**Six-axis spray robot with a two-station turntable**

**Who needs it and why**
- Small finishing shops that spray moulded housings and similar parts by hand, with uneven coats and long waits between parts.
- They order from our catalogue and install it themselves. One person loads while the robot sprays.

**What it must do**
- Reach 1,500 mm from the base axis to the wrist centre, with 8 kg on the tool flange.
- Base axis turns at least 150° each way.
- Each station carries 30 kg and turns its own work, so that all sides get painted.
- Stations change places within 4 s.
- A loaded station sinks no more than 2 mm, and returns to within 3 mm of its place.

**Space and people**
- Robot base and turning stations together stay inside a 2.7 m circle.
- The two stations' centres are at least 1.6 m apart, to keep overspray off the part being loaded.
- Parts are loaded at 0.9 to 1.2 m above the floor.
- At most 450 kg without the controller. Bolting to the floor is allowed.

**Must fit**
- Tool flange to ISO 9409-1-40-4-M6.
- Robot foot: four M16 screws on a 260 mm square, as on plinths that customers already own.
- 220 V supply, 4.55 kW of motors in all; clean air at 0.8 MPa.
- Our separate controller.

**Environment and standards**
- Spray booth with paint mist and solvent vapour, 5 to 40 °C.
- ISO 10218-1 for robot safety, IEC 60079-0 for equipment in explosive atmospheres.

**Volume and cost**
- 300 a year.
- Factory cost of €14,000 or less without the controller, for a catalogue price near €28,000.

## Design

## What the brief loads

I place the 8 kg tool's centre 80 mm ahead of the flange and 50 mm off its axis. The arm's masses are estimates: lower arm 14 kg, elbow 15, forearm 10, wrist 3. Stretched out level, the shoulder (J2) holds 9.81 × (14×0.30 + 15×0.60 + 10×1.04 + 3×1.30 + 8×1.475) = 386 N m. For an emergency stop I take twice the drive's peak, 2 × 1,030 = 2,060 N m.

## Where the robot stands

| Choice | Taken | Alternative | Why it loses |
|---|---|---|---|
| Robot's place | On a fixed column in the turntable's centre | Beside the turntable | Leads behind the base 400 + near table 700 + spacing 1,600 + table's swept radius 304 = 3.0 m; the limit is 2.7 |
| Turntable drive | Pinion and ring gear | Gearbox on the axis | The column and its leads occupy the axis |
| Beam arm | 15 mm deck over a welded channel | Deck alone | It sags 5.2 mm; the limit is 2 |
| Solvent vapour | Standard motors in purged rooms | Nine explosion-proof motors | Dearer, and heavier on the forearm |

The tables stand 900 mm from the centre. Their corners sweep in to 596 mm, clear of the robot's leads at about 400. The foot lies 590 mm up and the shoulder at 950, near the work at 1,035.

## Nine axes from four motor sizes

Every motor runs at 3,000 rpm and has a brake and an absolute encoder without a battery, which would stay live in solvent vapour when the purge is off. Ratings are the lesser of what motor and gearing allow.

| Axis | Needs, N m | Drive | Rated, N m |
|---|---|---|---|
| J1 | 60 kg m² to 110°/s in 0.4 s: 288 | 750 W, gears 85/25, hollow cycloidal 48:1 | 310 |
| J2 | 386 | 1.5 kW, cycloidal 164:1 | 410 |
| J3 | 140 | 750 W, cycloidal 149:1 | 245 |
| J4 | 16, wrist bent square | 200 W, strain wave 80:1 | 34 |
| J5 | 16 | 100 W, belt, strain wave 80:1 | 17 |
| J6 | 8 × 9.81 × 0.05 = 3.9 | 100 W, strain wave 50:1 | 5.4 |
| Beam | 97 kg m² to 59°/s in ⅓ s: 300 | 750 W, planetary 50:1, gears 110/18 | 300 |
| Table | 1.45 kg m² to 225°/s in 0.2 s: 28 | As J4 | 34 |

J1's motor stands beside the axis because the leads rise through the reducer. J4 and both tables share one set of motor, adapter and reducer, so we need 900 equal sets a year instead of two smaller lots. That serves the cost aim.

The J2 output is held by friction: six M12 × 63 kN × 0.15 × 42 mm = 2,380 N m, above the emergency stop. A steel ring under the heads spreads that preload over the aluminium.

## An arm that folds past itself

The lower arm stands to one side of the elbow, so the forearm can fold past it. At its narrowest it is 118 × 62 mm with 10 mm walls; 2,060 N m gives about 28 MPa there in bending. The column is a tube of 156 over 110 mm. At its two cable windows the section modulus is about 126,000 mm³, so the same moment gives 16 MPa.

J1 ends at a lug and a sleeved 18 mm pin of mild steel. A full-speed hit carries ½ × 60 × 1.92² = 111 J and should only bend the pin, which is then replaced. That is cheaper than a stop that survives, but the lug and post must be checked afterwards. The rotor adds about 9 J, and the drive may still push with 930 N m / 161 mm = 5.8 kN. Mild steel resists with only 18³/6 × 235 MPa / 30 mm = 7.6 kN, so the pin would fold and let the lug past. Before release it must be of a stronger, tempered steel, with post, lug and the column's screws worked out for its force. At 750 MPa it would pass on 24 kN, or 3,900 N m with the drive off, and the column's eight upper M10 hold only about 3,400 by friction.

## A beam that stays level and stops

A table with drive and load weighs about 50 kg, or 490 N, 670 mm outside the hub. The bare deck has I = 45,000 mm⁴ and sags 490 × 670³ / (3 × 210,000 × 45,000) = 5.2 mm. The channel raises I to about 700,000 mm⁴, and the arm's share drops to 0.33 mm. Hub and bearing add the rest; I estimate 1.5 mm in all.

Each gear has 0.15 mm of backlash. Together that is 0.3 × 900/165 = 1.6 mm at a table. To hold the gears' centre distance, the seats of gearbox and bearing are milled in one holding after the cabinet is welded.

Buffers stand 7° past each station. The worst hit is ½ × 97 × 1.03² = 51 J of beam and load, about 9 J in the motor's rotor and 550 N m × 16/190 mm = 46 J of drive, 106 J together. The buffer takes 130 J in an emergency.

## What 300 a year allows

| Pieces | Material | Process | What it asks of the shape |
|---|---|---|---|
| Base; turret | Cast iron; ductile iron | Sand cast, milled | 1 to 2° draft, 3 mm stock on seats |
| Lower arm, elbow, forearm, wrist | Aluminium A356, aged to T6 | Cored sand casting, milled | Openings that support the core |
| Cast covers | A356 | Sand cast | Scallops or counterbores for the screws |
| Cabinet, most of the beam | S235; deck S355 | Laser cut, folded, sawn, welded | Flat blanks with plain bends, cut tube and bar |
| Column, bearing spacer | S235 | Turned | Spigots that centre |
| J4 shaft, wrist pivot, tool flange | C45 | Turned; bearing seats ground | Plain steps |
| Pinions, J1 centre gear | 16MnCr5 | Hobbed, case hardened | Room for the hob to run out |
| Beam gear | C45 | Flame cut, hobbed, teeth induction hardened | A plain ring |
| Gaskets, foam seals | FKM, foam | Cut from sheet | Flat joints |

Die-casting tools would not pay at 300 a year; sand patterns do. Motors, reducers, bearings, seals, belt, connectors, buffers and gun are bought.

## Leads, hoses and clean air

Two robot cables rise through the column to coded plugs on the base. From there the leads pass up J1's lined tube and twist over less than 300 mm, so each is a braid of loose cores. The wrist's leads coil four times round the J4 shaft, and those of J6 lie in a flat spiral at J5. Paint and air hoses also rise through the column, then run outside the arm; a free length of 950 mm covers J1, whose far end needs 750 drawn taut.

Purge air holds the arm's rooms about 2 mbar above the booth. Six breathers pass 8 L/min each, so the arm gets about 50 L/min. Ten minutes moves almost 500 L before drives and encoders get power, and the purge's switches cut both when the air fails. The beam motor has its own purged well, and each table drive a purged box.

## Putting it together and keeping it going

1. Weld the cabinet, mill its top, hang the beam drive.
2. Add bearing and gear, column, beam and robot plate, then the table drives.
3. Join turret and base, then add lower arm, elbow and forearm. The wrist is built into the forearm on the bench.
4. Fit leads and covers, bolt the robot down, add gun and hoses.

The wrist harness is renewed through the elbow's side plate. J1 to J3 each have a grease inlet and outlet.

## Check against the brief

| Target | Verdict |
|---|---|
| Reach 1,500 mm | Met to the nearest millimetre: 210 + 590 + 699.6 = 1,499.6 |
| 8 kg | To be tested: J2 and J5 each use about 94% of their rating on estimated masses |
| Base axis 150° each way | Met: 172°; harness life to be tested |
| 30 kg, sinking 2 mm | To be tested: 1.5 mm estimated |
| Return within 3 mm | To be tested: 1.6 mm from the teeth, plus gearbox play |
| Change in 4 s | To be tested: 180/59 + 0.33 = 3.4 s |
| Circle of 2.7 m | Met: 2.41 m |
| 1.6 m between stations | Met: 1.8 m between table centres |
| Loading height | Met: cradle at 1,035 mm |
| Work turned for all sides | Met: each table has its own drive and no end stop |
| Loading while it sprays | Not shown: arm and beam reach the loader's side, and the model has no screen or fence. Guards and safety-rated limits for beam and arm, which also folds over backwards without J1, have to be worked out |
| Booth at 5 to 40 °C | Not shown: the motors' heat in their shut rooms at 40 °C has to be worked out, J5's first; more purge air or larger motors may be needed |
| 450 kg | To be weighed: about 360 kg estimated. That resists tipping with only 360 × 9.81 × 0.26 = 920 N m against the emergency stop's 2,060, so the shoes must be bolted down and their anchors sized |
| Flange, foot | Met: four M6 on a 40 mm circle, spigot 50, recess 25; four M16 holes on a 260 mm square |
| 220 V, 4.55 kW | Met: the nine motors add up to 4.55 kW |
| Air at 0.8 MPa | Met by the gun's rating; purge flow to be tested |
| ISO 10218-1, IEC 60079-0 | Not met until J1's stop and the live parts below are changed and the loader is guarded; then to be tested |
| €14,000 | Not costed, which needs suppliers' prices before release; standard motors, shared drives and sand castings serve it, but the changes against fire add to it |

Weak spots still open:
- J2 has little continuous torque to spare at full stretch, and J5 with the tool held level. The arm's parts must be weighed; if they exceed the estimates, castings must get lighter or drives larger.
- Reducer bolt circles and bearing ratings must be confirmed on the units ordered, before the castings are drilled.

The gravest could start a fire: the beam's sensors, the pressure switches and the plugs on cabinet and base stand outside the purged rooms. Before release sensors and switches must be intrinsically safe, on leads apart from the motors', and the plugs explosion-protected, each, like the encoders, with proof for the vapour zone; all of this costs more. The leads' own way through cabinet and column and the openings for the new plugs have to be worked out. Whether the batteryless encoders fit must be checked at J2, J3, J4 and J6, whose motors have only 3 to 4 mm free behind them.

The model that follows doesn't have these changes to sensors, switches, leads and plugs yet, nor the one to J1's stop, whose pin is still of mild steel.

design.py (build123d, millimetres) builds the pieces and their assembly, and ends with product, the parts list, where each made piece names the folder of its shop programs. Its other words: bodies: what moves as one, the first standing still; joins: how the copies of a body hold; joints: a tree, each at 0 in the pose drawn; couples: gears, screws, belts and cables; cables: drawn only; order: each copy with the way it comes from, and how far; show: about six seconds of the product at work; stands: false if it is held, hung or bolted down; mounted: what a wall, door or bench holds; yearly: how many are made in a year; spec: the ratings, loads, sizes and flows of such a product; drives: what moves each axis; tools: tool points with their payload. Part 1 of 6:

FILE: design.py
"""Six-axis spraying robot, 1500 mm reach and 8 kg, on a two-station turntable with three axes."""
import math
from bisect import bisect
from functools import cache
from itertools import accumulate
from typing import NamedTuple

from build123d import *


# ---------------------------------------------------------------- axes and pose
FOOT_Z = 590  # the robot's foot above the floor
J2_Y, J2_Z = 210, 360  # shoulder, from J1 and from the foot
ARM_L, J4_Z, FOREARM_L, FLANGE_Y = 590, 147, 684, 105
J1, J2, J3, J4, J5, J6 = -9.5, -22, -2, 0, -55, 0
STATION_Y = 900  # beam axis to table axis

# ---------------------------------------------------------------- shop sizes
STOCK, SPOT, DRAFT, BLEND, LEAD = 3, 2, 1.5, 8, 0.5  # on machined faces and spot faces of castings; degrees; their inside corners; lead-in chamfers
PLAY, MILLED_PLAY, BOND = 0.04, 0.15, 0.03  # off a spigot; off one whose seat or self is milled; off a journal whose ring is bonded
PRESS, PIN_PRESS = 0.02, 0.03  # under a pressed bearing ring, which makes its seat N7; under a pressed dowel
DIAMOND_LAND, DIAMOND_WAIST = 0.2, 0.8  # of a diamond pin's diameter; with PLAY off its head, its hole may lie 0.1 nearer or further
EDGE_BREAK, SHEET_BREAK = 0.4, 0.3  # on the open edges of plate and of sheet that is too large to tumble
GASKET_SHEET, GASKET, FOAM_SHEET, FOAM = 1.5, 1.2, 3, 2  # rubber and foam as cut, and as squeezed: by a fifth and by a third
PITCH = {3: 0.5, 4: 0.7, 5: 0.8, 6: 1, 8: 1.25, 10: 1.5, 12: 1.75, 16: 2}
CLEAR = {3: 3.4, 4: 4.5, 5: 5.5, 6: 6.6, 8: 9, 10: 11, 12: 13.5, 16: 18.5}  # clearance holes
HEAD = {3: 5.5, 4: 7, 5: 8.5, 6: 10, 8: 13, 10: 16, 12: 18, 16: 24}  # ISO 4762
SINK = {3: 6, 4: 8, 5: 10, 6: 12, 8: 15, 10: 18, 12: 20, 16: 30}  # counterbores and spot faces
KEYS = {8: (3, 1.2), 11: (4, 1.5), 19: (6, 2.5), 25: (8, 3)}  # DIN 6885: width, height over the shaft
KEY_ROOM = 0.3  # over a key
RAMP, RAMP_ANGLE = 2, 30  # lead-in of a bore that an O-ring enters: length, degrees
FLOAT = 1  # between a shaft's shoulder and its second bearing, which finds its own place before it is bonded


class Servo(NamedTuple):
    """An AC servo motor of 3000 rpm with brake, absolute encoder and shaft seal."""
    name: str
    frame: float
    length: float
    cap: float  # length of the encoder's cap
    flange: float
    pilot: float
    pcd: float
    screw: int
    shaft: int
    reach: float  # flange to the shaft's end
    end_screw: int
    grams: int


class Reducer(NamedTuple):
    """A reducer with its own output bearing. Heights run from the flange's input side toward the output."""
    name: str
    od: float
    flange: float
    pcd: float
    n: int
    screw: int
    pilot: float
    pilot_l: float
    body: float
    body_z: float
    out: float
    out_z: float
    out_pcd: float
    out_n: int
    out_screw: int
    centre: float
    ratio: int
    grams: tuple  # case, output, input


class Clip(NamedTuple):
    """A P-clip: a steel band with a rubber lining, and one screw."""
    bore: float
    wide: float
    reach: float  # from its middle to its screw
    screw: int


# ---------------------------------------------------------------- motors and reducers
# Flanges, pilots and shafts are those of each frame size. The reducers have the outside and rating of their class, but no one maker's bolt circles
PILOT_L, COLLAR_L = 3, 3.5  # every motor's pilot, and the shoulder on its shaft
M100 = Servo("AC servo motor 1.5 kW 220 V, 4.78 N m, 100 frame, brake 24 V, batteryless absolute encoder, plugs", 100, 182, 26, 10, 95, 115, 8, 19, 55, 6, 5600)
M80 = Servo("AC servo motor 750 W 220 V, 2.39 N m, 80 frame, brake 24 V, batteryless absolute encoder, plugs", 80, 129, 22, 8, 70, 90, 5, 19, 35, 6, 3100)
M60 = Servo("AC servo motor 200 W 220 V, 0.64 N m, 60 frame, brake 24 V, batteryless absolute encoder, plugs", 60, 97, 18, 7, 50, 70, 4, 11, 30, 4, 1200)
M40 = Servo("AC servo motor 100 W 220 V, 0.32 N m, 40 frame, brake 24 V, batteryless absolute encoder, plugs", 40, 101, 22, 6, 30, 46, 3, 8, 25, 3, 640)
R1 = Reducer("hollow cycloidal reducer, 48 to 1, 490 N m", 222, 22, 204, 8, 8, 180, 10, 180, 52, 150, 60, 116, 6, 12, 50, 48, (6400, 7200, 1000))
R2 = Reducer("cycloidal reducer, 164 to 1, 412 N m", 159, 20, 145, 16, 6, 130, 18, 130, 38, 112, 46, 84, 6, 12, 36, 164, (2700, 3300, 300))
R3 = Reducer("cycloidal reducer, 149 to 1, 245 N m", 133, 18, 121, 16, 5, 108, 16, 108, 34, 94, 42, 68, 6, 10, 36, 149, (1650, 1950, 200))
R4 = Reducer("strain wave reducer, unit 20, 80 to 1, 34 N m", 93, 22, 82, 8, 5, 56, 5, 72, 34, 54, 38, 36, 6, 6, 22, 80, (590, 330, 60))
R5 = Reducer("strain wave reducer, flat unit 17 with input shaft, 80 to 1, 22 N m", 80, 6, 72, 8, 3, 0, 0, 62, 23, 46, 26.5, 30, 8, 4, 14, 80, (400, 185, 25))
R6 = Reducer("strain wave reducer, unit 14, 50 to 1, 5.4 N m", 73, 20, 65, 6, 4, 38, 4, 56, 30, 45, 34, 34, 8, 3, 18, 50, (320, 160, 40))
GEARBOX = Servo("planetary gearbox 120, 50 to 1, 230 N m, taper roller bearings for 6 kN at mid-shaft, for an 80 frame motor", 120, 125, 0, 15, 110, 130, 8, 25, 55, 8, 7500)
GEARBOX_RATIO, GEARBOX_COLLAR, GEARBOX_BODY, GEARBOX_REAR = 50, 12, 115, (90, 34)
ORING_CORD, ORING_DEPTH, ORING_GROOVE, ORING_STRETCH = 2, 1.5, 2.8, 0.02
FLANGE_CORD, FLANGE_DEPTH, FLANGE_GROOVE = 1.5, 1.15, 2.2  # the O-ring round a pilot, in a recess under the flange
WAVE_RING = 24.5  # bore of an O-ring of that cord in the output's face of units 20 and 14, which shuts in their grease
OUTPUT_PIN, OUTPUT_PIN_L = 10, 24  # a diamond pin clocks each cycloidal carrier, which its spigot centres
PRESSURE_RINGS, PRESSURE_T = {R2: (108, 60), R3: (85, 50)}, 5  # steel under the heads of the J2 and J3 output screws: outside, bore
SLEW_D, SLEW_OD, SLEW_B, SLEW_PITCH, SLEW_ROLLER = 160, 295, 35, 227.5, 14  # crossed roller bearing of the beam
SLEW_PCI, SLEW_PCO, SLEW_N, SLEW_SINK = 184, 270, 12, 10.8
J4_BEARING, J5_BEARING = (80, 100, 10), (40, 52, 7)  # bore, outside, width
J1_SEAL, J4_SEAL = (45, 62, 8), (90, 110, 12)

# ---------------------------------------------------------------- gears and belt
J1_MODULE, J1_PINION_Z, J1_GEAR_Z = 1.5, 25, 85
BEAM_MODULE, BEAM_PINION_Z, BEAM_GEAR_Z = 3, 18, 110
BACKLASH = 0.05  # of the module, on each gear
J1_MOTOR_Y = -J1_MODULE * (J1_PINION_Z + J1_GEAR_Z) / 2
BEAM_MOTOR_X = BEAM_MODULE * (BEAM_PINION_Z + BEAM_GEAR_Z) / 2
BELT_PITCH, BELT_TEETH, BELT_W, PULLEY_Z = 3, 120, 9, 24  # HTD 3M
BELT_BACK, BELT_LAND, BELT_TOOTH = 0.8, 0.38, ((0.35, 1.15), (0.65, 0.94), (0.88, 0.55), (1.1, 0))
BELT_C = BELT_PITCH * (BELT_TEETH - PULLEY_Z) / 2
PULLEY_HUB, PULLEY_HUB_L, PULLEY_RIM, PULLEY_RIM_T, PULLEY_FACE = 18, 7.5, 26, 1.2, 10.3

# ---------------------------------------------------------------- cabinet
CAB_W, CAB_D, CAB_TOP, CAB_LOW = 690, 520, 410, 70
LEG, LEG_WALL, RAIL_H, RAIL_WALL = 50, 3, 25, 2
TOP_T, SKIN_T, PANEL_IN = 12, 2, 4
SHOE_L, SHOE_W, SHOE_T, ANCHOR = 110, 60, 8, 14
BEARER_Y = 120
OPEN_W, OPEN_D = CAB_W - 2 * LEG, CAB_D - 2 * LEG
OPEN_LOW, OPEN_TOP = CAB_LOW + RAIL_H, CAB_TOP - TOP_T - RAIL_H
OPEN_H, OPEN_Z = OPEN_TOP - OPEN_LOW, (OPEN_TOP + OPEN_LOW) / 2
DOOR_GAP, DOOR_LIP, DOOR_BEND = 3, 16, 2
DOOR_W, DOOR_H = OPEN_W - 2 * DOOR_GAP, OPEN_H - 2 * DOOR_GAP
LATCH_X, LATCH_Z, LATCH_W, LATCH_H, LATCH_BARREL, LATCH_FLATS = -257, 292, 25, 80, 19, 16
STRIKE_L, STRIKE_H, STRIKE_T = 20, 40, 3
HINGE_D, HINGE_L, HINGE_PIN, HINGE_SPAN, HINGE_AT = 12, 60, 7, 170, (1.4, 4.3)
SLOT_W, SLOT_H, SLOT_Z = 26, 70, 200  # finger slots in the sides
INLET_Y, INLET_Z = -150, 165  # the controller's plug
FLOOR_GLAND, FLOOR_SLEEVE, FLOOR_THREAD, FLOOR_NOSE = (-250, -30), (-250, 60), 25, 16  # fittings for the beam's leads and for the hoses' sleeve
VENT_L, VENT_W, VENT_STEP = 100, 6, 16
SENSOR_Y, SENSOR_D, SENSOR_L, SENSOR_GAP = 190, 12, 60, 2
FLAG_L, FLAG_T = 20, 6
STOP_BAR, STOP_BAR_L, BEAM_RUN_ON = 30, 44, 7  # square bar of the beam's striker and stop posts; degrees past each station in which the drive can brake before they meet
BUFFER_D, BUFFER_L, BUFFER_END, BUFFER_STUD, BUFFER_Z = 40, 35, 27, (8, 13), 26
WELL_W, WELL_Y, WELL_T, WELL_BEND, WELL_H = 170, (-72, 70), 4, 4, CAB_TOP - TOP_T - OPEN_LOW  # a purged well from floor to top shuts in the beam's drive
WELL_FRAME_W, WELL_FRAME_T, WELL_OPEN, WELL_OPEN_Z = 180, 6, (130, 230), 221
WELL_COVER_H, WELL_COVER_T, WELL_SCREWS = 246, 3, (150, 68, 2, 4)  # steps and counts
WELL_GLAND, WELL_SWITCH, WELL_VENT = (-44, 235), (20, 190), (30, 125)  # on its left wall: y, z
WELL_THREAD, WELL_NOSE, WELL_LINES = 25, 24, (0, -7, 6.5)  # the gland, and the heights in it of power lead, encoder lead and purge tube
GREASE_WINDOW, GREASE_WINDOW_D, NIPPLE_ANGLE = (-150, -84), 42, -165  # in the top, plugged from below: for a brush to the beam's teeth and a gun to its bearing's nipple
CLINCH_HOLE, CLINCH_D, CLINCH_H, CLINCH_SHANK = 5.4, 7.9, 2, 0.9  # self-clinching nuts M4 behind the inlet socket
EARTH_FLOOR, EARTH_DOOR = ((-180, -110), (270, -150)), (240, 60)  # earth studs: the supply's and the door's on the floor, and on the door
STUD_D, STUD_L, RING_LUG, LOCK_T = 6, 12, (1, 18.4, 5.6), 1.6  # self-clinching stud; ring terminal: thickness, reach, barrel; spring washer

# ---------------------------------------------------------------- column and beam
SPACER_T, SPACER_OD, SPACER_BORE, SPACER_SPIGOT, TOP_RECESS, COLUMN_BORE = 4, 210, 150, 6, 2, 110
SLEW_Z = CAB_TOP + SPACER_T
GEAR_T, GEAR_BORE, GEAR_RECESS, GEAR_JACK_PCD = 19.5, 245, 2.5, 310
DECK_Z, DECK_T = SLEW_Z + SLEW_B - GEAR_RECESS + GEAR_T, 15
HUB_D, HUB_BORE, HUB_BLEND, BEAM_W = 460, 216, 100, 160
RING_D, RING_BORE, RING_T, RING_SINK, RING_SPLIT, RING_GAP = 390, 176, 15, 10.5, 60, 1  # two halves with sunk screws; welded on round its rim, it stiffens the deck in over the gear
SKIRT_H, SKIRT_T = 35, 4
GUARD_H, GUARD_T = DECK_Z - SKIRT_H - CAB_TOP - 6, 2  # the ring under the skirt leaves no room for a finger
CHANNEL_H, CHANNEL_T, CHANNEL_BEND, CHANNEL_IN = 30, 4, 4, 4  # under each arm, from the skirt to an end plate and welded shut all round; a loaded table sags 1.5
BOND_X = 66  # the beam's earth screw in each drive box
BEAM_END, BEAM_GLAND_Y, GLAND_THREAD = STATION_Y + BEAM_W / 2, 275, 20
TABLE_CONDUIT, GLAND_NOSE, GLAND_TURN = 16, 38, 45
SPIRAL_R, SPIRAL_PITCH = 160, 33  # the table conduits on the ring, unwound: radius at the window, and its growth in a turn
PLATE_W, PLATE_T, PLATE_RECESS = 330, 20, 3
SWITCH_AT, SWITCH_D, SWITCH_L = (60, -105), 44, 26  # the plate shuts the base from below; the purge's pressure switch hangs under it
HANGER_X, HANGER_Y, HANGER_L, HANGER_H, HANGER_T, HANGER_BEND = (-42, 42), -142, 46, 40, 3, 3  # a shelf under the plate holds the fixed lines over all that turns
HANGER_CABLES, HANGER_ROWS, TIE_SLOT = -11, 26, (3, 7)  # where the cables lie and are tied
TRAY_X, TRAY_Y, TRAY_WALL_Y, TRAY_R, HOSE_TIE = (100, 190), (-120, 165), 100, 20, (120, 140)  # a second shelf carries the hoses' slack for J1; they are tied at its front end
COLUMN_D, COLUMN_FLANGE_T, COLUMN_SPIGOT, COLUMN_PCD = 156, 16, 8, 133
COLUMN_Z = SLEW_Z + SLEW_B - COLUMN_SPIGOT
COLUMN_H = FOOT_Z - PLATE_T + PLATE_RECESS - COLUMN_Z
WINDOW_D, WINDOW_Z = 66, 76
BUSH_BORE, BUSH_L, BUSH_Y = 61, 28, 52  # in each window, for the cables to slide on

# ---------------------------------------------------------------- tables and fixtures
TABLE_W, TABLE_R, TABLE_T, TABLE_TOP = 450, 35, 8, 626
BOX_WALL, BOX_R, LID_Z, LID_T, TIE, TIE_SINK = 4, 8, 590, 12, 132, 5
BOX_H, MOTOR_WINDOW = LID_Z - DECK_Z - DECK_T, 96
TABLE_PCD, TABLE_PILOT = 96, 30
FIXTURE_L, FIXTURE_W, FIXTURE_T, FIXTURE_BOLTS = 260, 85, 8, 214
PAIR_STEP, PAIR_OUTER_R, PAIR_CORNERS = 14, 193, (274, 252)  # pairs of threads for fixtures: two on each half axis, and one toward each corner
POST_D, POST_WALL, POST_H = 25, 2.5, 398
HOLDER_D, HOLDER_WALL, HOLDER_H, THUMB_Z, THUMB_L = 32, 3, 214, 95, 16
BOSS_D, BOSS_L = 12, 10  # the thumb screw's thread
CRADLE_L, CRADLE_W, CRADLE_T = 220, 90, 3
WORK_L, WORK_W, WORK_H, WORK_WALL = 250, 105, 94, 3

# ---------------------------------------------------------------- base
FOOT_W, FOOT_T, FOOT_R, STEP_W, STEP_Z = 320, 17, 14, 302, 26
FOOT_BOLTS, DOWELS, DOWEL_D = 260, ((140, 98), (-140, -98)), 12
DOWEL_L, DOWEL_DEEP = 30, 14  # a round pin and a diamond pin, pressed into the robot plate
DOWEL_LINE = math.degrees(math.atan2(DOWELS[0][1], DOWELS[0][0]))
DRUM_D, DRUM_Z, BAND_D, BASE_H, BASE_WALL = 308, 138, 292, 153, 12
NECK_W, JBOX_W, JBOX_FRONT, JBOX_Y, JBOX_H, JBOX_WALL = 200, 274, -182, -228, 136, 10
JBOX_OPEN_W, JBOX_OPEN_H = 240, 104
BASE_DECK, BASE_PAD_Z, BASE_PAD_D, DECK_HOLES_PCD = (62, 78), 58, 144, 210
J1_INLET_R, J1_NIPPLE = 32, (JBOX_W / 2 + 2, -210, 32)  # J1's grease comes in from below, by a tube from the box's right side
BASE_VENT_Z = 104  # a breather over the nipple
BUNDLE_Y, BUNDLE_Z, BUNDLE_BOSS = -95, 22, 22  # the harness is clipped to a boss under the deck
STOP_R, STOP_D, STOP_POST, STOP_Z = 161, 22, 70, 116  # J1 stop: a sleeved pin in a post; the sleeve's seat
STOP_PIN, STOP_DEEP, STOP_FREE = 18, 46, 34  # the pin is soft: a hit at speed bends it, and it is then renewed
PANEL_W, PANEL_H, PANEL_T, PANEL_Z = 268, 130, 4, 68
PANEL_SCREWS = (127, 118, 3, 2)  # steps and counts
SOCKET_X, AIR_X, AIR_Z = (43, 100), (-55, -15), 30  # on the panel
HAN10, HAN24 = (73, 72, 25), (120, 76, 40)  # rectangular plugs: length, hood, gland
HAN_W, HAN_BASE, HAN_EAR, HAN_ROWS, HAN_FLANGE, HAN_PEG = 43, 28, 10, 32, 4, (7, 21)

# ---------------------------------------------------------------- turret
DISC_D, LIP_D, DISC_LOW, DISC_TOP, DISC_R = 300, 306, 156, 195, 14
J1_SEAT_Z, J1_CEILING, HOOD_Z = 134, 176, 190
J1_GEAR_LOW, J1_GEAR_T, J1_GEAR_BORE, J1_GEAR_PCD, PINION_L, PINION_ROOM = 157, 16, 58, 74, 32, 46
J1_PLUG_AT = (56, -28)  # grease outlet
DISC_GROOVE = (116, 140, 174)  # inner and outer radius, top
LUG_W, LUG_Y, LUG_LOW, LUG_TOP = 20, (-168, -149), 142, 172
TOWER_W, TOWER_R, TURRET_WALL = 168, 20, 9
TOWER = ((-40, 163), (-40, 406), (60, 421), (200, 421), (215, 270), (112, 200), (112, 163))  # its side: y, z
DUCT_W, DUCT_Y, DUCT_TOP, DUCT_R, OUTLET = 216, 86, 276, 10, (43, 240)
SHOULDER_R, BELLY_R, BELLY_AT = 92, 70, (-32, 64)  # the belly lies behind and below J2
SHOULDER_X, BARREL_R, BARREL_X = (-88, 70), 90, 112
J2_MOTOR_X, J2_SEAT_X = 25, 62
J2_INLET = (34, SHOULDER_R, -30)  # grease inlet: x, radius and angle; the outlet is in the arm's hub
PURGE_INLET = (22, 260)  # beside the conduit's outlet: y, z
SHOULDER_VENT_X, HOOD_VENT = -62, (-35, 300)  # breathers in front of the J2 motor and on the hood's right side: y, z
TWIST_TOP, CLIP_BRACKET_T, CLIP_BRACKET_BEND = 235, 4, 4  # the harness twists with J1 up to a clip on a bracket
CLIP_BRACKET_X, CLIP_BRACKET_HEAD, CLIP_BRACKET_FOOT, CLIP_BRACKET_SCREWS = (-32, -2), 12, 26, (16, 18.5)  # its stem and head from the clip's screw; its screws: apart, and from the stem
REAR_WALL, REAR_OPEN = 14, (108, 198, 368)  # width, from and to
HOOD_D, HOOD_WALL, HOOD_CORNER = 280, 5, 26
HOOD_ARC = ((10, 413), (-80, 368), (-150, 286))  # its back: y, z
HOOD_SCREWS = ((64, 384, 18, 40), (68, 238, 68, 0))  # x, z, how far the seat lies behind the joint, and the angle at which its scallop opens
COVER_H, COVER_BEVEL, COVER_WALL, COVER_SEAT = 76, 28, 5, 14
COVER_SCREWS = ((180, 250, 320, 30), (80, 150))  # angles round the shoulder and round the belly
RIM_IN = 7  # cover screws from the edge

# ---------------------------------------------------------------- lower arm
ARM_PARTING, ARM_WALL, ARM_FULL = 162, 10, (4, 5)
ARM_ROWS = ((-88, 88, 121, 190), (10, 88, 121, 191), (90, 80, 124, 197), (170, 68, 133, 203), (300, 61, 140, 204),
            (410, 59, 138, 200), (495, 67, 122, 190), (580, 79, 111, 176), (669, 79, 111, 174))  # along, half width, inner and outer face
ARM_BOSSES = ((0, 83, 115), (ARM_L, 74, 105))  # along, radius, inner face
ARM_FLOOR, GREASE_POCKET = 18, (16, 5)  # under the reducer screws; in the middle of each seat
ARM_CAPS = ((112, 136, 186), (88, 110, 170))  # opening, cap, seat
CAP_T, CAP_SPIGOT = 4, 3
CLAMPS, CLAMP_H = ((290, 57), (420, 57)), 29  # conduit clamps: along, front face
CLIPS, CLIP_SEAT = ((200, 201.5), (400, 197.5)), 42  # hose clips on the outer face: along, seat; its diameter
CLIP_WALL, CLIP_FOOT, HOSE_CLIP = 2.8, 2.2, Clip(18, 15, 17, 6)
HARNESS_CLIP, COIL_CLIP, LEAD_CLIP = Clip(23, 15, 20, 6), Clip(10, 9, 12, 4), Clip(8, 9, 11, 4)  # for the harness at J1, J4 and J5

# ---------------------------------------------------------------- elbow
ELBOW_R, ELBOW_X, ELBOW_WALL, ELBOW_OPEN, ELBOW_PCD = 77, (-86, 102), 9, 124, 137
J3_MOTOR_X, J3_SEAT_X = 35, 66
J3_INLET = (42, ELBOW_R, -70)  # grease inlet, as for J2
ELBOW_NECK_W, ELBOW_NECK_R = 92, 12
ELBOW_NECK = ((-25, 40), (24, 84), (24, 150), (165, 150), (165, 98), (55, -20))  # its side: y, z
NOSE_D, NOSE_Y, NOSE_ROOM = 126, (20, 200), 94
J4_ADAPTER_T, J4_WALL = 14, 14
MOTOR_COVER_W, MOTOR_COVER_Z, MOTOR_COVER_L, MOTOR_COVER_R = 106, (-68, 52), 105, 12  # z from J4
MOTOR_COVER_SCREWS, MOTOR_COVER_SEAT, PAD_L = (80, 94), 48, 24
PAD_FOOT = 48  # the cover's pad runs down into the barrel: z from J3
PURGE_X, PURGE_Z = 20, 26
INLET, LEAD_HOLE, ELBOW_VENT_X = (96, 172), (14, 89), -63
PORT_X, PORT_AT, PORT, PORT_R, PORT_RIM = 68, (126, 149), (96, 90), 8, 11  # an opening in the nose's right side, under the plate that takes the conduit: y, z
GLAND_PLATE_T, GLAND_PLATE_SCREWS = 12, 72
INLET_X = PORT_X + GASKET + GLAND_PLATE_T
COIL_Y, COIL_R, COIL_PITCH, COIL_TURNS = 116, 41, 9, 4  # the wrist's leads round the J4 shaft; the coil closes to 36 and opens to 47
COIL_JOINER_Z, COIL_CLIP_Z = 143, 167  # their plug and their clip, inside the plate
LEAD_BUSH_D, LEAD_BUSH_BORE, LEAD_BUSH_L = 30, 24, 11  # in the J4 shaft's window and in the wrist pivot
ELBOW_COVER_D, ELBOW_COVER_T, ELBOW_COVER_WALL = 150, 14, 4
CONDUIT_D, FITTING_THREAD, FITTING_L = 32, 32, 30

# ---------------------------------------------------------------- forearm and wrist
ROOT_D, ROOT_Y, ROOT_T, ROOT_PCD, ROOT_SPIGOT = 122, 214, 14, 104, 64
FOREARM_WALL = 7
FOREARM_ROWS = ((222, 44, 44, 2), (300, 42, 42, 2), (390, 43, 42, 2.5), (460, 48, 43, 3.5), (524, 50, 43, 4))  # along, half height, half width, fullness
FORK_R, FORK_FROM, FORK_X, FORK_GAP, FORK_DEPTH = 58, 528, (-56, 50), 85, 110  # the gap and the wrist's nose stay as cast, 4.5 apart on each side
J5_MOTOR_Y = FOREARM_L - BELT_C
J5_ROOM, J5_WINDOW = (498, 566, 72), (56, 48)  # from, to, height; the motor's way in
J5_PLATE, J5_PLATE_T, J5_PLATE_SCREWS, J5_SLOT = (54, 72), 3, (36, 60), 3
BELT_COVER, PIVOT_COVER, SIDE_WALL, SIDE_SEAT = (32, 13), (22, 8), 4, 8  # left and right: height, bevel
SIDE_SCREWS = ((0, 90, 270), (90, 180, 270))  # angles round the wrist and round the cover's rear end
WRIST_X, WRIST_FLAT, WRIST_BOSS = 37.5, 33, 62
WRIST_TAIL, WRIST_TAIL_H, WRIST_FRONT, WRIST_NOSE, WRIST_NOSE_L = 67, 64, 47, 76, 18
WRIST_ROOM, WRIST_BORE, WRIST_SEAT_X = (55, 55, 61), 54, -29.5  # width, height, depth behind J5
PIVOT_D, PIVOT_FLANGE, PIVOT_T, PIVOT_PCD = 46, 68, 5, 58
J6_ADAPTER_T = 10
JOINER, JOINER_AT, JOINER_SCREWS, JOINER_EAR = (36, 20, 16), (604, 22), 30, 4  # the J6 leads' plug and socket on the right cheek: size; y, z
WRIST_COIL_X, WRIST_COIL_R, WRIST_COIL_PITCH = 61.5, 33, 4.5  # the J6 leads' spiral under the pivot cover, one lead over the other; it closes to 20
LEAD_CLIP_Y, MOTOR_TIE_Y = 632, -24  # they are held before the spiral, and after it on their motor
TOOL_D, TOOL_RECESS, TOOL_DEPTH, TOOL_PCD, TOOL_COLLAR, TOOL_PIN = 50, 25, 6, 40, 56, 6  # ISO 9409-1-40-4-M6
TOOL_PIN_L = 12  # a round pin and a diamond pin, pressed into the gun's bracket
BRACKET_T, BRACKET_W, BRACKET_X, BRACKET_L, BRACKET_BEND = 5, 54, 42, 62, 5
GUN_W, GUN_FROM, GUN_SCREWS = 32, -2, (26, 50)  # along the tool's axis
HOSE_D, PURGE_D, PLUG_D, PLUG_PITCH = 8, 4, 10, 1  # the gun's hoses; purge tubes; threads of grease plugs and air fittings
BUNDLE_D, SLEEVE_D, ROBOT_CABLE, GREASE_TUBE, PORT_D = 17.6, 25, 14, 6, 6  # hoses and purge tube together; their sleeve; power and encoder cable; J1's grease tube; threads of nipples and tube fittings
PUSH_IN = {4: (10, 16.7), 6: (12, 19)}  # fittings by tube: flats, length
BREATHER_L, VENT_OFF = 8, 1  # its taper thread; its hexagon stands off a face that stays as cast
STRAP_W, STRAP_T, STRAP_HEAD, STRAP_BITE = 4.8, 1.3, (8, 5.6, 7.9), 0.4  # cable ties, and how far they press into a hose

# ---------------------------------------------------------------- zero marks
# A drilled dot on each side of a joint; the two are in line at its zero. Each is (radius, place along the axis).
MARK_D, MARK_DEPTH = 3, 1.5
J1_MARKS, J2_MARKS, J3_MARKS, J5_MARKS = ((146, 147), (150, 167)), ((88.5, 107), (82.5, 119)), ((75.5, 97), (73.5, 110)), ((57, -45), (32.5, -22))
MARK_IN = 5  # those of J4 and J6, from their faces

# ================================================================ modelling aids
UP = (Align.CENTER, Align.CENTER, Align.MIN)
WAYS = {"+X": (1, 0, 0), "-X": (-1, 0, 0), "+Y": (0, 1, 0), "-Y": (0, -1, 0), "+Z": (0, 0, 1), "-Z": (0, 0, -1)}
CENTRE = [(0, 0)]
BOTH_SIDES = ("-Z", "+Z")


def face(way, x=0, y=0, z=0, along=None):
    """The plane through a point that looks along an axis."""
    return Plane((x, y, z), x_dir=WAYS[along or ("+Y" if way[1] == "X" else "+X")], z_dir=WAYS[way])


def polar(r, angle, about=(0, 0)):
    return about[0] + r * math.cos(math.radians(angle)), about[1] + r * math.sin(math.radians(angle))


def ring(pcd, n, start=None):
    """A bolt circle; without a start it straddles the X axis."""
    return [polar(pcd / 2, (180 / n if start is None else start) + k * 360 / n) for k in range(n)]


def grid(dx, dy, nx=2, ny=2, about=(0, 0)):
    return [(about[0] + (i - (nx - 1) / 2) * dx, about[1] + (j - (ny - 1) / 2) * dy) for i in range(nx) for j in range(ny)]


class Cut(NamedTuple):
    """A machined feature. The plane looks out of the metal.
    face: all above the plane between two corners goes; seat: a bore that fits, with a lead-in; ramp: a longer lead-in for an O-ring; pocket: a round recess; spigot: one that leaves its core standing;
    back: a ring taken off behind a flange; drill, ream, tap: holes; point: a blind hole that ends in the drill's point; sink: a countersink of 90 degrees. cored: what is open before the cut, or for spigot and back the core that stays."""
    kind: str
    plane: Plane
    at: list
    d: float
    depth: float
    cored: float = 0
    pitch: float = 0


def tap_drill(cut):
    """Pitch, and diameter and depth of the drilled hole."""
    pitch = cut.pitch or PITCH[cut.d]
    return pitch, (round(cut.d - pitch + 0.01, 1) if cut.d < 14 else round(2 * (cut.d - pitch)) / 2), cut.depth + 2.5 * pitch


def bolt_holes(plane, at, m, depth, sink=0):
    """Clearance holes, with counterbores if they are sunk."""
    return [Cut("pocket", plane, at, SINK[m], sink)] * bool(sink) + [Cut("drill", plane.offset(-sink), at, CLEAR[m], depth - sink)]


def machine(cuts):
    """Takes the features off the part that is being built."""
    for cut in cuts:
        if cut.kind == "face":
            (x0, y0), (x1, y1) = cut.at
            with Locations(cut.plane.location * Pos(x0, y0)):
                Box(x1 - x0, y1 - y0, cut.depth, align=Align.MIN, mode=Mode.SUBTRACT)
            continue
        r = cut.d / 2
        if cut.kind == "tap":
            _, d, depth = tap_drill(cut)
            side = [(r, 0), (r, -cut.depth), (d / 2, -cut.depth), (d / 2, -depth), (0, -depth)]
        elif cut.kind == "seat":
            side = [(r + LEAD, 0), (r, -LEAD), (r, -cut.depth), (0, -cut.depth)]
        elif cut.kind == "ramp":
            side = [(r + cut.depth * math.tan(math.radians(RAMP_ANGLE)), 0), (r, -cut.depth), (0, -cut.depth)]
        elif cut.kind == "spigot":
            side = [(r, 0), (r, -cut.depth), (cut.cored / 2, -cut.depth), (cut.cored / 2, -LEAD), (cut.cored / 2 - LEAD, 0)]
        elif cut.kind == "back":
            side = [(r, 0), (r, -cut.depth), (cut.cored / 2, -cut.depth), (cut.cored / 2, 0)]
        elif cut.kind == "point":
            side = [(r, 0), (r, -cut.depth), (0, -cut.depth - r / math.tan(math.radians(59)))]
        elif cut.kind == "sink":
            side = [(r, 0), (0, -r)]
        else:
            side = [(r, 0), (r, -cut.depth), (0, -cut.depth)]
        with Locations(*[cut.plane.location * Pos(*p) for p in cut.at]):
            add(spun(side if cut.kind in ("spigot", "back") else [(0, 0), *side]), mode=Mode.SUBTRACT)


def spun(points):
    """The solid of revolution about Z of an outline (r, z)."""
    with BuildPart() as part:
        with BuildSketch(Plane.XZ):
            with BuildLine():
                Polyline(*points, close=True)
            make_face()
        revolve(axis=Axis.Z)
    return part.part


def stepped(steps, side):
    """The outline (r, z) of steps (diameter, up to z), from z = 0, with its outer corners chamfered; side is 1 outside and -1 in a bore."""
    points, z, far = [], 0, 0 if side > 0 else math.inf
    for k, (d, top, *own) in enumerate(steps):
        before, after = steps[k - 1][0] if k else far, steps[k + 1][0] if k + 1 < len(steps) else far
        r, c = d / 2, own[0] if own else LEAD
        points += [(r - side * LEAD, z), (r, z + LEAD)] if d and side * (d - before) > 0 else [(r, z)]
        points += [(r, top - c), (r - side * c, top)] if d and side * (d - after) > 0 else [(r, top)]
        z = top
    return points


def turned(outside, inside):
    return spun(stepped(outside, 1) + stepped(inside, -1)[::-1])


def outline(points, radius=0):
    with BuildSketch() as sketch:
        with BuildLine():
            Polyline(*points, close=True)
        make_face()
        if radius:
            fillet(sketch.vertices(), radius)
    return sketch.sketch


def inset(points, by):
    """A polygon drawn in by a wall."""
    turn = 1 if sum(a[0] * b[1] - a[1] * b[0] for a, b in zip(points, points[1:] + points[:1])) > 0 else -1
    out = []
    for k, p in enumerate(points):
        a, b = (Vector(*p) - Vector(*points[k - 1])).normalized(), (Vector(*points[(k + 1) % len(points)]) - Vector(*p)).normalized()
        out.append((p[0] - turn * by * (a.Y + b.Y) / (1 + a.dot(b)), p[1] + turn * by * (a.X + b.X) / (1 + a.dot(b))))
    return out


def pear(r, r2, at):
    """Two circles, at the origin and at a second place, with their tangents."""
    way, spread = math.degrees(math.atan2(at[1], at[0])), math.degrees(math.acos((r - r2) / math.hypot(*at)))
    with BuildSketch() as sketch:
        with BuildLine():
            ThreePointArc(polar(r, way + spread), polar(r, way + 180), polar(r, way - spread))
            Line(polar(r, way - spread), polar(r2, way - spread, at))
            ThreePointArc(polar(r2, way - spread, at), polar(r2, way, at), polar(r2, way + spread, at))
            Line(polar(r2, way + spread, at), polar(r, way + spread))
        make_face()
    return sketch.sketch


def drafted(sketch, plane, up, down=0, radii=(0, 0), taper=DRAFT):
    """A sketch drawn up and down from its parting plane with draft, the far edges rounded."""
    with BuildPart() as part:
        for amount, way, radius in ((up, 1, radii[0]), (down, -1, radii[1])):
            if amount:
                with BuildSketch(plane):
                    add(sketch)
                extrude(amount=way * amount, taper=taper)
                if radius:
                    fillet(part.faces().sort_by(Axis(plane.origin, plane.z_dir * way))[-1].edges(), radius)
    return part.part


def slab(width, height, radius=0, at=(0, 0)):
    with BuildSketch() as sketch:
        with Locations(at):
            RectangleRounded(width, height, radius) if radius else Rectangle(width, height)
    return sketch.sketch


def disc(d, at=(0, 0)):
    with BuildSketch() as sketch:
        with Locations(at):
            Circle(d / 2)
    return sketch.sketch


def block(x, y, z, radius=0, mode=Mode.ADD):
    """A box between pairs of coordinates, with rounded edges if it has a radius."""
    with BuildPart() as part:
        with Locations((min(x), min(y), min(z))):
            Box(abs(x[1] - x[0]), abs(y[1] - y[0]), abs(z[1] - z[0]), align=Align.MIN)
        if radius:
            fillet(part.edges(), radius)
    add(part.part, mode=mode)


def rod(plane, d, length, mode=Mode.ADD):
    """A cylinder that stands on a plane."""
    with Locations(plane.location):
        Cylinder(d / 2, length, align=UP, mode=mode)


def blend(part, radius, keep=lambda middle: True):
    """Rounds the sharp inside corners of the part that is being built, where their middles pass a test."""
    sides = {}
    for one in part.faces():
        for edge in one.edges():
            if keep(edge @ 0.5):
                sides.setdefault(edge, []).append(one.normal_at(edge @ 0.5))
    fillet([edge for edge, normals in sides.items() if normals[0].cross(normals[-1]).dot(edge % 0.5) < -0.14], radius)


def each(piece, places):
    return [place * piece for place in places]


def both(size):
    return -size / 2, size / 2


def toothed(module, teeth):
    """The outline of a hobbed spur gear, 20 degrees, with a gap on +X."""
    r, alpha, tip = module * teeth / 2, math.radians(20), 0.3 * module
    base, root, top = r * math.cos(alpha), r - 1.25 * module, r + module
    half = (math.pi / 2 + BACKLASH) * module / 2  # half a gap on the pitch circle
    drop = 1.25 * module - tip  # the centre of the hob's corner, under the pitch line and from the gap's middle
    aside = half - drop * math.tan(alpha) - tip / math.cos(alpha)
    flank = []
    for lean in (0, 35, 55, 66):  # the root, as the hob's corner rolls through it
        t = math.radians(lean)
        x, y = r - drop - tip * math.cos(t), drop * math.tan(t) + tip * math.sin(t)
        flank.append((math.hypot(x, y), math.atan2(y, x) + (aside - drop * math.tan(t)) / r))
    start = max(flank[-1][0], base) + 0.2 * module
    for k in range(4):  # the involute
        at = start + (top - start) * k / 3
        press = math.acos(base / at)
        flank.append((at, half / r - math.tan(alpha) + alpha + math.tan(press) - press))
    step = 360 / teeth
    with BuildSketch() as sketch:
        with BuildLine():
            edges = []
            for k in range(teeth):
                rise = [polar(at, k * step + math.degrees(a)) for at, a in flank]
                fall = [polar(at, (k + 1) * step - math.degrees(a)) for at, a in flank[::-1]]
                edges += [Edge.make_spline([Vector(p) for p in rise]), Edge.make_three_point_arc(rise[-1], polar(top, (k + 0.5) * step), fall[0]),
                          Edge.make_spline([Vector(p) for p in fall]), Edge.make_line(fall[-1], polar(root, (k + 1) * step + math.degrees(flank[0][1])))]
            add(edges)
        make_face()
    return sketch.sketch


# ---------------------------------------------------------------- lofted links
def section(x, y0, y1, z0, z1, n, mid, slope, side):
    """The outline across X at x: y0 to y1 wide at height mid, z0 to z1 high. n: 2 an ellipse, 3 full, 6 nearly square; (above, below) if they differ. Both halves lean in from mid by slope, the draft."""
    y, half, edges = (y0 + y1) / 2, (y1 - y0) / 2, []
    for high, power in zip((z1 - mid, z0 - mid), n if isinstance(n, tuple) else (n, n)):
        if abs(high) < 1e-6:
            edges.append(Edge.make_line((x, y1, mid), (x, y0, mid)))
            continue
        lean = min(slope * abs(high), 0.6 * half)
        turns = [k * math.pi / 400 for k in range(401)]
        rise = [abs(math.sin(t)) ** (2 / power) if 0 < k < 400 else 0 for k, t in enumerate(turns)]
        fine = [Vector(x, y + (half - lean * r) * math.copysign(abs(math.cos(t)) ** (2 / power), math.cos(t)), mid + high * r) for t, r in zip(turns, rise)]
        run = [0, *accumulate((b - a).length for a, b in zip(fine, fine[1:]))]
        spots = [(bisect(run, s := run[-1] * k / 12) - 1, s) for k in range(1, 12)]
        points = [fine[0], *(fine[i] + (fine[i + 1] - fine[i]) * ((s - run[i]) / (run[i + 1] - run[i])) for i, s in spots), fine[-1]]
        ways = [Vector(0, -lean, way * high).normalized() * (run[-1] / 12) for way in (1, -1)]
        edges.append(Edge.make_spline(points, ways, parameters=list(range(13)), scale=False))
    return Wire([edges[side < 0], Edge.make_line((x, y0, mid), (x, y1, mid))] if side else edges)


def rounded(s, depth, how):
    """Rows that close the end s over depth: a "dome", a barrel about "y" or "z" (which narrows at its tip, for draft), or "flat" with an edge of that radius."""
    x, y0, y1, z0, z1, n, mid = s
    y, out = (y0 + y1) / 2, []
    for f in (0.12, 0.2, 0.3, 0.4, 0.5, 0.6, 0.7, 0.8, 0.87, 0.93, 0.97, 0.99, 1):
        fy, fz = {"dome": (f, f), "y": (1, f), "z": (f, 1 - (1 - f) ** 4 * 1.3), "flat": (1, 1)}[how]
        edge = abs(depth) * (1 - f) * (how == "flat")
        out.append((x + depth * (1 - math.sqrt(1 - f * f)), y + (y0 - y) * fy + edge, y + (y1 - y) * fy - edge, mid + (z0 - mid) * fz + edge, mid + (z1 - mid) * fz - edge, n, mid))
    return out


def even(rows):
    """Rows at even steps, on curves that pass through the given ones and never overshoot them: a loft through uneven sections bulges."""
    flat = [(*r[:5], *(r[5] if isinstance(r[5], tuple) else (r[5], r[5])), r[6]) for r in rows]
    steps = [math.hypot(b[0] - a[0], max(abs(v - u) for u, v in zip(a[1:5], b[1:5]))) for a, b in zip(flat, flat[1:])]
    rates = [[(v - u) / h for u, v in zip(a, b)] for a, b, h in zip(flat, flat[1:], steps)]
    slopes = [rates[0], *([2 * p * q / (p + q) if p * q > 0 else 0 for p, q in zip(a, b)] for a, b in zip(rates, rates[1:])), rates[-1]]
    out, count = [], min(max(round(sum(steps) / 15), 20), 40)
    for i in range(count):
        s, k = i * sum(steps) / (count - 1), 0
        while k < len(steps) - 1 and s > steps[k]:
            s, k = s - steps[k], k + 1
        t, h = s / steps[k], steps[k]
        r = [(1 + 2 * t) * (1 - t) ** 2 * a + t * (1 - t) ** 2 * h * p + t * t * (3 - 2 * t) * b + t * t * (t - 1) * h * q for a, b, p, q in zip(flat[k], flat[k + 1], slopes[k], slopes[k + 1])]
        out.append((*r[:5], (r[5], r[6]), r[7]))
    return out


def laid(rows, wall, start, end, past):
    rows = [(*r[:5], r[5] if len(r) > 5 else 2.5, r[6] if len(r) > 6 else (r[3] + r[4]) / 2) for r in rows]
    if wall:
        slope = lambda k, i: (rows[min(k + 1, len(rows) - 1)][i] - rows[max(k - 1, 0)][i]) / (rows[min(k + 1, len(rows) - 1)][0] - rows[max(k - 1, 0)][0])
        rows = [(r[0], *(r[i] + wall * math.hypot(1, slope(k, i)) * (1 if i % 2 else -1) for i in range(1, 5)), *r[5:]) for k, r in enumerate(rows)]
    for way, how in ((1, start), (-1, end)):
        first, rest = (rows[0], rows[1:]) if way > 0 else (rows[-1], rows[-2::-1])
        first = (first[0] + way * (wall if how else -past * bool(wall)), *first[1:])
        rows = ((rounded(first, way * max(how[0] - wall, 1), how[1]) if how else [first]) + rest)[::way]
    return even(rows)


def body(rows, wall=0.0, start=None, end=None, side=0, past=1.0, draft=1.5, at=Plane.XY):
    """A smooth solid along X through rows (x, y0, y1, z0, z1, n, mid); n and mid may be left off; mid = z0 (a flat bottom) is for solid bodies with square or dome ends only.
    start, end: (depth, "dome", "y", "z" or "flat") closes that end inside the first or last x, round or with an edge radius, and the next row lies further in than depth; None cuts it square and leaves it open.
    With wall: the room inside, which runs past an open end. side: 1 or -1 gives only what lies above or below mid; a room then reaches 1 past it, so that a half shell is the one less the other. at: where X, Y and Z lie."""
    rows = [(*r[:6], r[6] - side * bool(wall)) for r in laid(rows, wall, start, end, past)]
    near = [(rows[max(k - 1, 0)], rows[min(k + 1, len(rows) - 1)]) for k in range(len(rows))]
    steep = [min(math.hypot(1, max(abs(b[1] - a[1]), abs(b[2] - a[2])) / (b[0] - a[0])), 4) for a, b in near]
    return Solid.make_loft([at * section(*r, math.tan(math.radians(draft)) * s, side) for r, s in zip(rows, steep)])


# ================================================================ castings
# Each is its outer body with stock, less its cored room, less what is machined.
def motor_holes(m):
    return ring(m.pcd, 4)


def case_holes(r):
    return ring(r.pcd, r.n)


def output_holes(r):
    return ring(r.out_pcd, r.out_n)


def output_pin(r):
    """The dowel's place, between two screws."""
    return [(r.out_pcd / 2, 0)]


def case_seat(plane, r, cored=0):
    return [Cut("seat", plane, CENTRE, r.pilot, r.pilot_l + 1, cored), Cut("ramp", plane, CENTRE, r.pilot, RAMP)]


def flange_recess(plane, m):
    return Cut("pocket", plane, CENTRE, m.pilot + 2 * FLANGE_GROOVE, FLANGE_DEPTH, m.pilot)


def grease_inlet(inlet, m, centre=(0, 0)):
    """A plugged way from outside into the bore between motor and reducer."""
    x, r, angle = inlet
    plane = Plane((x, *polar(r, angle, centre)), x_dir=WAYS["+X"], z_dir=(0, *polar(1, angle)))
    return [Cut("tap", plane, CENTRE, PLUG_D, 12, pitch=PLUG_PITCH), Cut("drill", plane, CENTRE, 8, r - m.pilot / 2 + 1)]


def vent(plane, wall):
    """The thread of a breather, through a wall."""
    return Cut("tap", plane, CENTRE, PLUG_D, wall + 2 * VENT_OFF, pitch=PLUG_PITCH)


def clip_high(clip):
    """Its middle over its seat."""
    return clip.bore / 2 + CLIP_WALL


def mark(way, x=0, y=0, z=0):
    return Cut("point", face(way, x, y, z), CENTRE, MARK_D, MARK_DEPTH)


def cast(outer, room, cuts):
    with BuildPart() as part:
        add(outer)
        add(room, mode=Mode.SUBTRACT)
        machine(cuts)
    return part.part


# ---------------------------------------------------------------- base
J1_OUT_Z = J1_SEAT_Z - R1.out_z
TUBE_FLANGE, TUBE_T, TUBE_PCD, TUBE_BORE, TUBE_TOP = 76, 5, 64, 38, 196
LINER_BORE, LINER_L, LINER_COLLAR = 34, 70, (43, 3)  # one from each end of the cable tube
PANEL = face("-Y", y=JBOX_Y, z=PANEL_Z)

DECK_HOLES = Cut("tap", face("+Z", z=BASE_DECK[1]), ring(DECK_HOLES_PCD, 4), PLUG_D, BASE_DECK[1] - BASE_DECK[0], pitch=PLUG_PITCH)  # they hold the casting on the mill, and are plugged for the purge
J1_NIPPLE_HOLE = Cut("tap", face("+X", *J1_NIPPLE), CENTRE, PORT_D, J1_NIPPLE[0] - JBOX_OPEN_W / 2)
BASE_VENT = vent(face("+X", JBOX_W / 2 + VENT_OFF, J1_NIPPLE[1], BASE_VENT_Z), (JBOX_W - JBOX_OPEN_W) / 2)
BASE_CLIP_SEAT = face("-Z", HARNESS_CLIP.reach, BUNDLE_Y, BUNDLE_Z + clip_high(HARNESS_CLIP))
BASE_HOLES = [DECK_HOLES, J1_NIPPLE_HOLE, BASE_VENT, mark("+X", J1_MARKS[0][0], z=J1_MARKS[0][1])]
BASE_CUTS = [
    Cut("face", face("-Z"), [(-165, -195), (165, 240)], 0, 2 * STOCK + 1),
    Cut("pocket", face("-Z", z=BASE_PAD_Z - STOCK), CENTRE, BASE_PAD_D + 6, STOCK, R1.centre - 6),
    Cut("tap", face("-Z", z=BASE_PAD_Z), ring(TUBE_PCD, 4), 5, 11),
    Cut("pocket", BASE_CLIP_SEAT.offset(STOCK), CENTRE, BUNDLE_BOSS + 8, STOCK),
    Cut("tap", BASE_CLIP_SEAT, CENTRE, HARNESS_CLIP.screw, 11),
    Cut("ream", face("-Z"), [(x, -y) for x, y in DOWELS], DOWEL_D, STEP_Z + 1),
    Cut("drill", face("-Z"), grid(FOOT_BOLTS, FOOT_BOLTS), CLEAR[16], STEP_Z + 1),
    Cut("pocket", face("+Z", z=BASE_H + STOCK), CENTRE, BAND_D + 6, STOCK, BAND_D - 2 * BASE_WALL - 2),
    Cut("seat", face("+Z", z=BASE_DECK[1]), CENTRE, R1.out, BASE_DECK[1] - J1_OUT_Z, R1.centre - 6),
    Cut("seat", face("+Z", z=J1_OUT_Z), CENTRE, R1.centre, J1_OUT_Z - BASE_PAD_Z + 1, R1.centre - 6),
    Cut("drill", face("+Z", z=J1_OUT_Z), output_holes(R1), CLEAR[R1.out_screw], J1_OUT_Z - BASE_PAD_Z + 1),
    Cut("ream", face("+Z", z=J1_OUT_Z), output_pin(R1), OUTPUT_PIN, J1_OUT_Z - BASE_PAD_Z + 1),
    Cut("drill", face("+Z", z=J1_OUT_Z), [(J1_INLET_R, 0)], PORT_D, J1_OUT_Z - BASE_PAD_Z + 1),
    Cut("pocket", face("+Z", z=STEP_Z), grid(FOOT_BOLTS, FOOT_BOLTS), SINK[16], SPOT),
    Cut("pocket", face("+Z", y=STOP_R, z=DRUM_Z + SPOT), CENTRE, STOP_D + 2, DRUM_Z + SPOT - STOP_Z),
    Cut("pocket", face("+Z", y=STOP_R, z=STOP_Z), CENTRE, STOP_PIN, STOP_DEEP),
    Cut("face", PANEL, [(-140, -72), (140, 72)], 0, 7),
    Cut("tap", PANEL, grid(*PANEL_SCREWS), 5, 10),
]


@cache
def base_body():
    floor = face("+Z", z=-STOCK)
    with BuildPart() as part:
        add(drafted(slab(FOOT_W, FOOT_W, FOOT_R), floor, FOOT_T + STOCK, radii=(4, 0)))
        add(drafted(slab(STEP_W, STEP_W, FOOT_R + 4), face("+Z", z=FOOT_T), STEP_Z - FOOT_T, radii=(3, 0), taper=15))
        add(spun([(0, FOOT_T), (DRUM_D / 2 + 1, FOOT_T), (DRUM_D / 2 - 2, DRUM_Z), (BAND_D / 2, DRUM_Z + 2), (BAND_D / 2 - 0.5, BASE_H + STOCK), (0, BASE_H + STOCK)]))
        add(drafted(slab(NECK_W, 100, 6, (0, JBOX_FRONT + 30)), floor, JBOX_H + STOCK - 1, radii=(5, 0)))
        deep = JBOX_FRONT - JBOX_Y + 6
        add(drafted(slab(JBOX_W + 4, deep, 0, (0, JBOX_FRONT - deep / 2)), floor, JBOX_H + STOCK, taper=1))
        blend(part, BLEND, lambda middle: middle.Y < JBOX_FRONT + 1)
        add(drafted(slab(STOP_POST, STOP_POST, 14, (0, STOP_R - 3)), floor, STOP_Z + SPOT + STOCK))  # post of the J1 stop
    return part.part


@cache
def base_room():
    inner, low, high = DRUM_D / 2 - 2 - BASE_WALL, *BASE_DECK
    hole, band = R1.centre / 2 - STOCK, BAND_D / 2 - BASE_WALL
    with BuildPart() as part:
        add(spun([(0, -STOCK), (inner, -STOCK), (inner, low - 5), (inner - 5, low), (BASE_PAD_D / 2 + 6, low), (BASE_PAD_D / 2, BASE_PAD_Z - STOCK), (hole, BASE_PAD_Z - STOCK),
                  (hole, high), (inner - 5, high), (inner, high + 5), (inner, DRUM_Z - 16), (band, DRUM_Z - 8), (band, BASE_H + STOCK), (0, BASE_H + STOCK)]))
        block(both(NECK_W - 2 * JBOX_WALL - 6), (JBOX_FRONT - 20, -90), (JBOX_WALL + 2, low - 2), 5)  # the harness's way under the deck
        block(both(NECK_W - 2 * JBOX_WALL - 6), (JBOX_FRONT - 22, -DRUM_D / 2 - 2), (JBOX_WALL + 12, JBOX_H - JBOX_WALL - 8), 5)
        block(both(JBOX_OPEN_W), (JBOX_Y - 20, JBOX_FRONT - JBOX_WALL), (PANEL_Z - JBOX_OPEN_H / 2, PANEL_Z + JBOX_OPEN_H / 2), 6)
        add(drafted(disc(BUNDLE_BOSS), BASE_CLIP_SEAT.offset(STOCK), 0, low - BUNDLE_Z, taper=-3), mode=Mode.SUBTRACT)
    return part.part


def make_base():
    return cast(base_body(), base_room(), BASE_CUTS + BASE_HOLES)


# ---------------------------------------------------------------- turret
def on_shoulder(way, x):
    return face(way, x, J2_Y, J2_Z)


def rim_screws(r, r2, at, angles):
    """Screws along a pear-shaped rim: place, and the angle at which its scallop opens."""
    return [(polar(r - RIM_IN, a), a) for a in angles[0]] + [(polar(r2 - RIM_IN, a, at), a) for a in angles[1]]


COVER_PEAR = (SHOULDER_R - 1.5, BELLY_R - 1.5, BELLY_AT)
COVER_AT = rim_screws(*COVER_PEAR, COVER_SCREWS)
HOOD_AT = [[(-x, z), (x, z)] for x, z, _, _ in HOOD_SCREWS]
J1_MOTOR = face("+Z", y=J1_MOTOR_Y, z=HOOD_Z)
J2_RIM = R2.od + 3
CLIP_BRACKET = face("-Y", -HARNESS_CLIP.reach, -clip_high(HARNESS_CLIP), TWIST_TOP)  # its stem's front, at the clip's screw
CLIP_BRACKET_AT = grid(CLIP_BRACKET_SCREWS[0], 0, 2, 1, (CLIP_BRACKET.origin.X + sum(CLIP_BRACKET_X) / 2, CLIP_BRACKET.origin.Y - CLIP_BRACKET_SCREWS[1]))
TURRET_CUTS = [
    Cut("pocket", face("-Z", z=J1_SEAT_Z - STOCK), CENTRE, R1.od + 4, STOCK, R1.pilot - 2 * STOCK),
    *case_seat(face("-Z", z=J1_SEAT_Z), R1, R1.pilot - 2 * STOCK),
    Cut("seat", face("-Z", z=J1_CEILING), CENTRE, J1_SEAL[1], J1_SEAL[2], J1_SEAL[0] - 5),
    Cut("pocket", face("-Z", z=J1_CEILING + J1_SEAL[2]), CENTRE, J1_SEAL[0] + 3, 18, J1_SEAL[0] - 5),
    Cut("tap", face("-Z", z=J1_SEAT_Z), case_holes(R1), R1.screw, 16),
    Cut("face", face("-Y"), [(-112, DISC_TOP + 1), (112, 416)], 0, 12),
    Cut("tap", face("-Y"), HOOD_AT[0] + HOOD_AT[1], 6, REAR_WALL + 1),
    Cut("face", face("+Z", z=HOOD_Z), [(-152, -152), (152, -0.2)], 0, 7),
    Cut("seat", J1_MOTOR, CENTRE, M80.pilot, PILOT_L + 2),
    Cut("pocket", J1_MOTOR.offset(-PILOT_L - 2), CENTRE, PINION_ROOM, 40),
    flange_recess(J1_MOTOR, M80),
    Cut("tap", J1_MOTOR, motor_holes(M80), M80.screw, 10),
    Cut("tap", face("+Z", z=HOOD_Z), CLIP_BRACKET_AT, 5, 8),
    Cut("tap", face("+Z", z=HOOD_Z), [J1_PLUG_AT], PLUG_D, HOOD_Z - J1_CEILING + 2, pitch=PLUG_PITCH),
    Cut("pocket", on_shoulder("+X", BARREL_X + STOCK), CENTRE, 2 * BARREL_R + 4, STOCK, J2_RIM - 2 * STOCK),
    Cut("pocket", on_shoulder("+X", BARREL_X), CENTRE, J2_RIM, BARREL_X - J2_SEAT_X - STOCK, J2_RIM - 2 * STOCK),
    Cut("pocket", on_shoulder("+X", J2_SEAT_X + STOCK), CENTRE, J2_RIM - 1, STOCK, R2.pilot - 2 * STOCK),
    *case_seat(on_shoulder("+X", J2_SEAT_X), R2, M100.pilot - 2 * STOCK),
    Cut("seat", on_shoulder("+X", J2_SEAT_X - R2.pilot_l - 1), CENTRE, M100.pilot, J2_SEAT_X - R2.pilot_l - J2_MOTOR_X + STOCK, M100.pilot - 2 * STOCK),
    Cut("tap", on_shoulder("+X", J2_SEAT_X), case_holes(R2), R2.screw, 12),
    Cut("pocket", face("+X", DUCT_W / 2, *OUTLET), CENTRE, 50, SPOT),
    Cut("tap", face("+X", DUCT_W / 2 - SPOT, *OUTLET), CENTRE, FITTING_THREAD, 14, pitch=1.5),
    Cut("pocket", face("+X", DUCT_W / 2, *PURGE_INLET), CENTRE, 15, SPOT),
    Cut("tap", face("+X", DUCT_W / 2 - SPOT, *PURGE_INLET), CENTRE, PORT_D, 11),
    Cut("face", face("-X", SHOULDER_X[0], J2_Y, J2_Z, "-Z"), [(-94, -94), (136, 104)], 0, STOCK + 1),
    Cut("pocket", on_shoulder("-X", J2_MOTOR_X - STOCK), CENTRE, 140, STOCK, M100.pilot),
    flange_recess(on_shoulder("-X", J2_MOTOR_X), M100),
    Cut("tap", on_shoulder("-X", J2_MOTOR_X), motor_holes(M100), M100.screw, 12),  # blind, for the grease behind them
    Cut("tap", on_shoulder("-X", SHOULDER_X[0]), [p for p, _ in COVER_AT], 5, 12),
]
J2_GREASE = grease_inlet(J2_INLET, M100, (J2_Y, J2_Z))
SHOULDER_VENT = vent(face("+Y", SHOULDER_VENT_X, J2_Y + SHOULDER_R, J2_Z), TURRET_WALL + 1)
TURRET_HOLES = [*J2_GREASE, SHOULDER_VENT, mark("+X", J1_MARKS[1][0], z=J1_MARKS[1][1]), mark("+Y", J2_MARKS[0][1], J2_Y + J2_MARKS[0][0], J2_Z)]
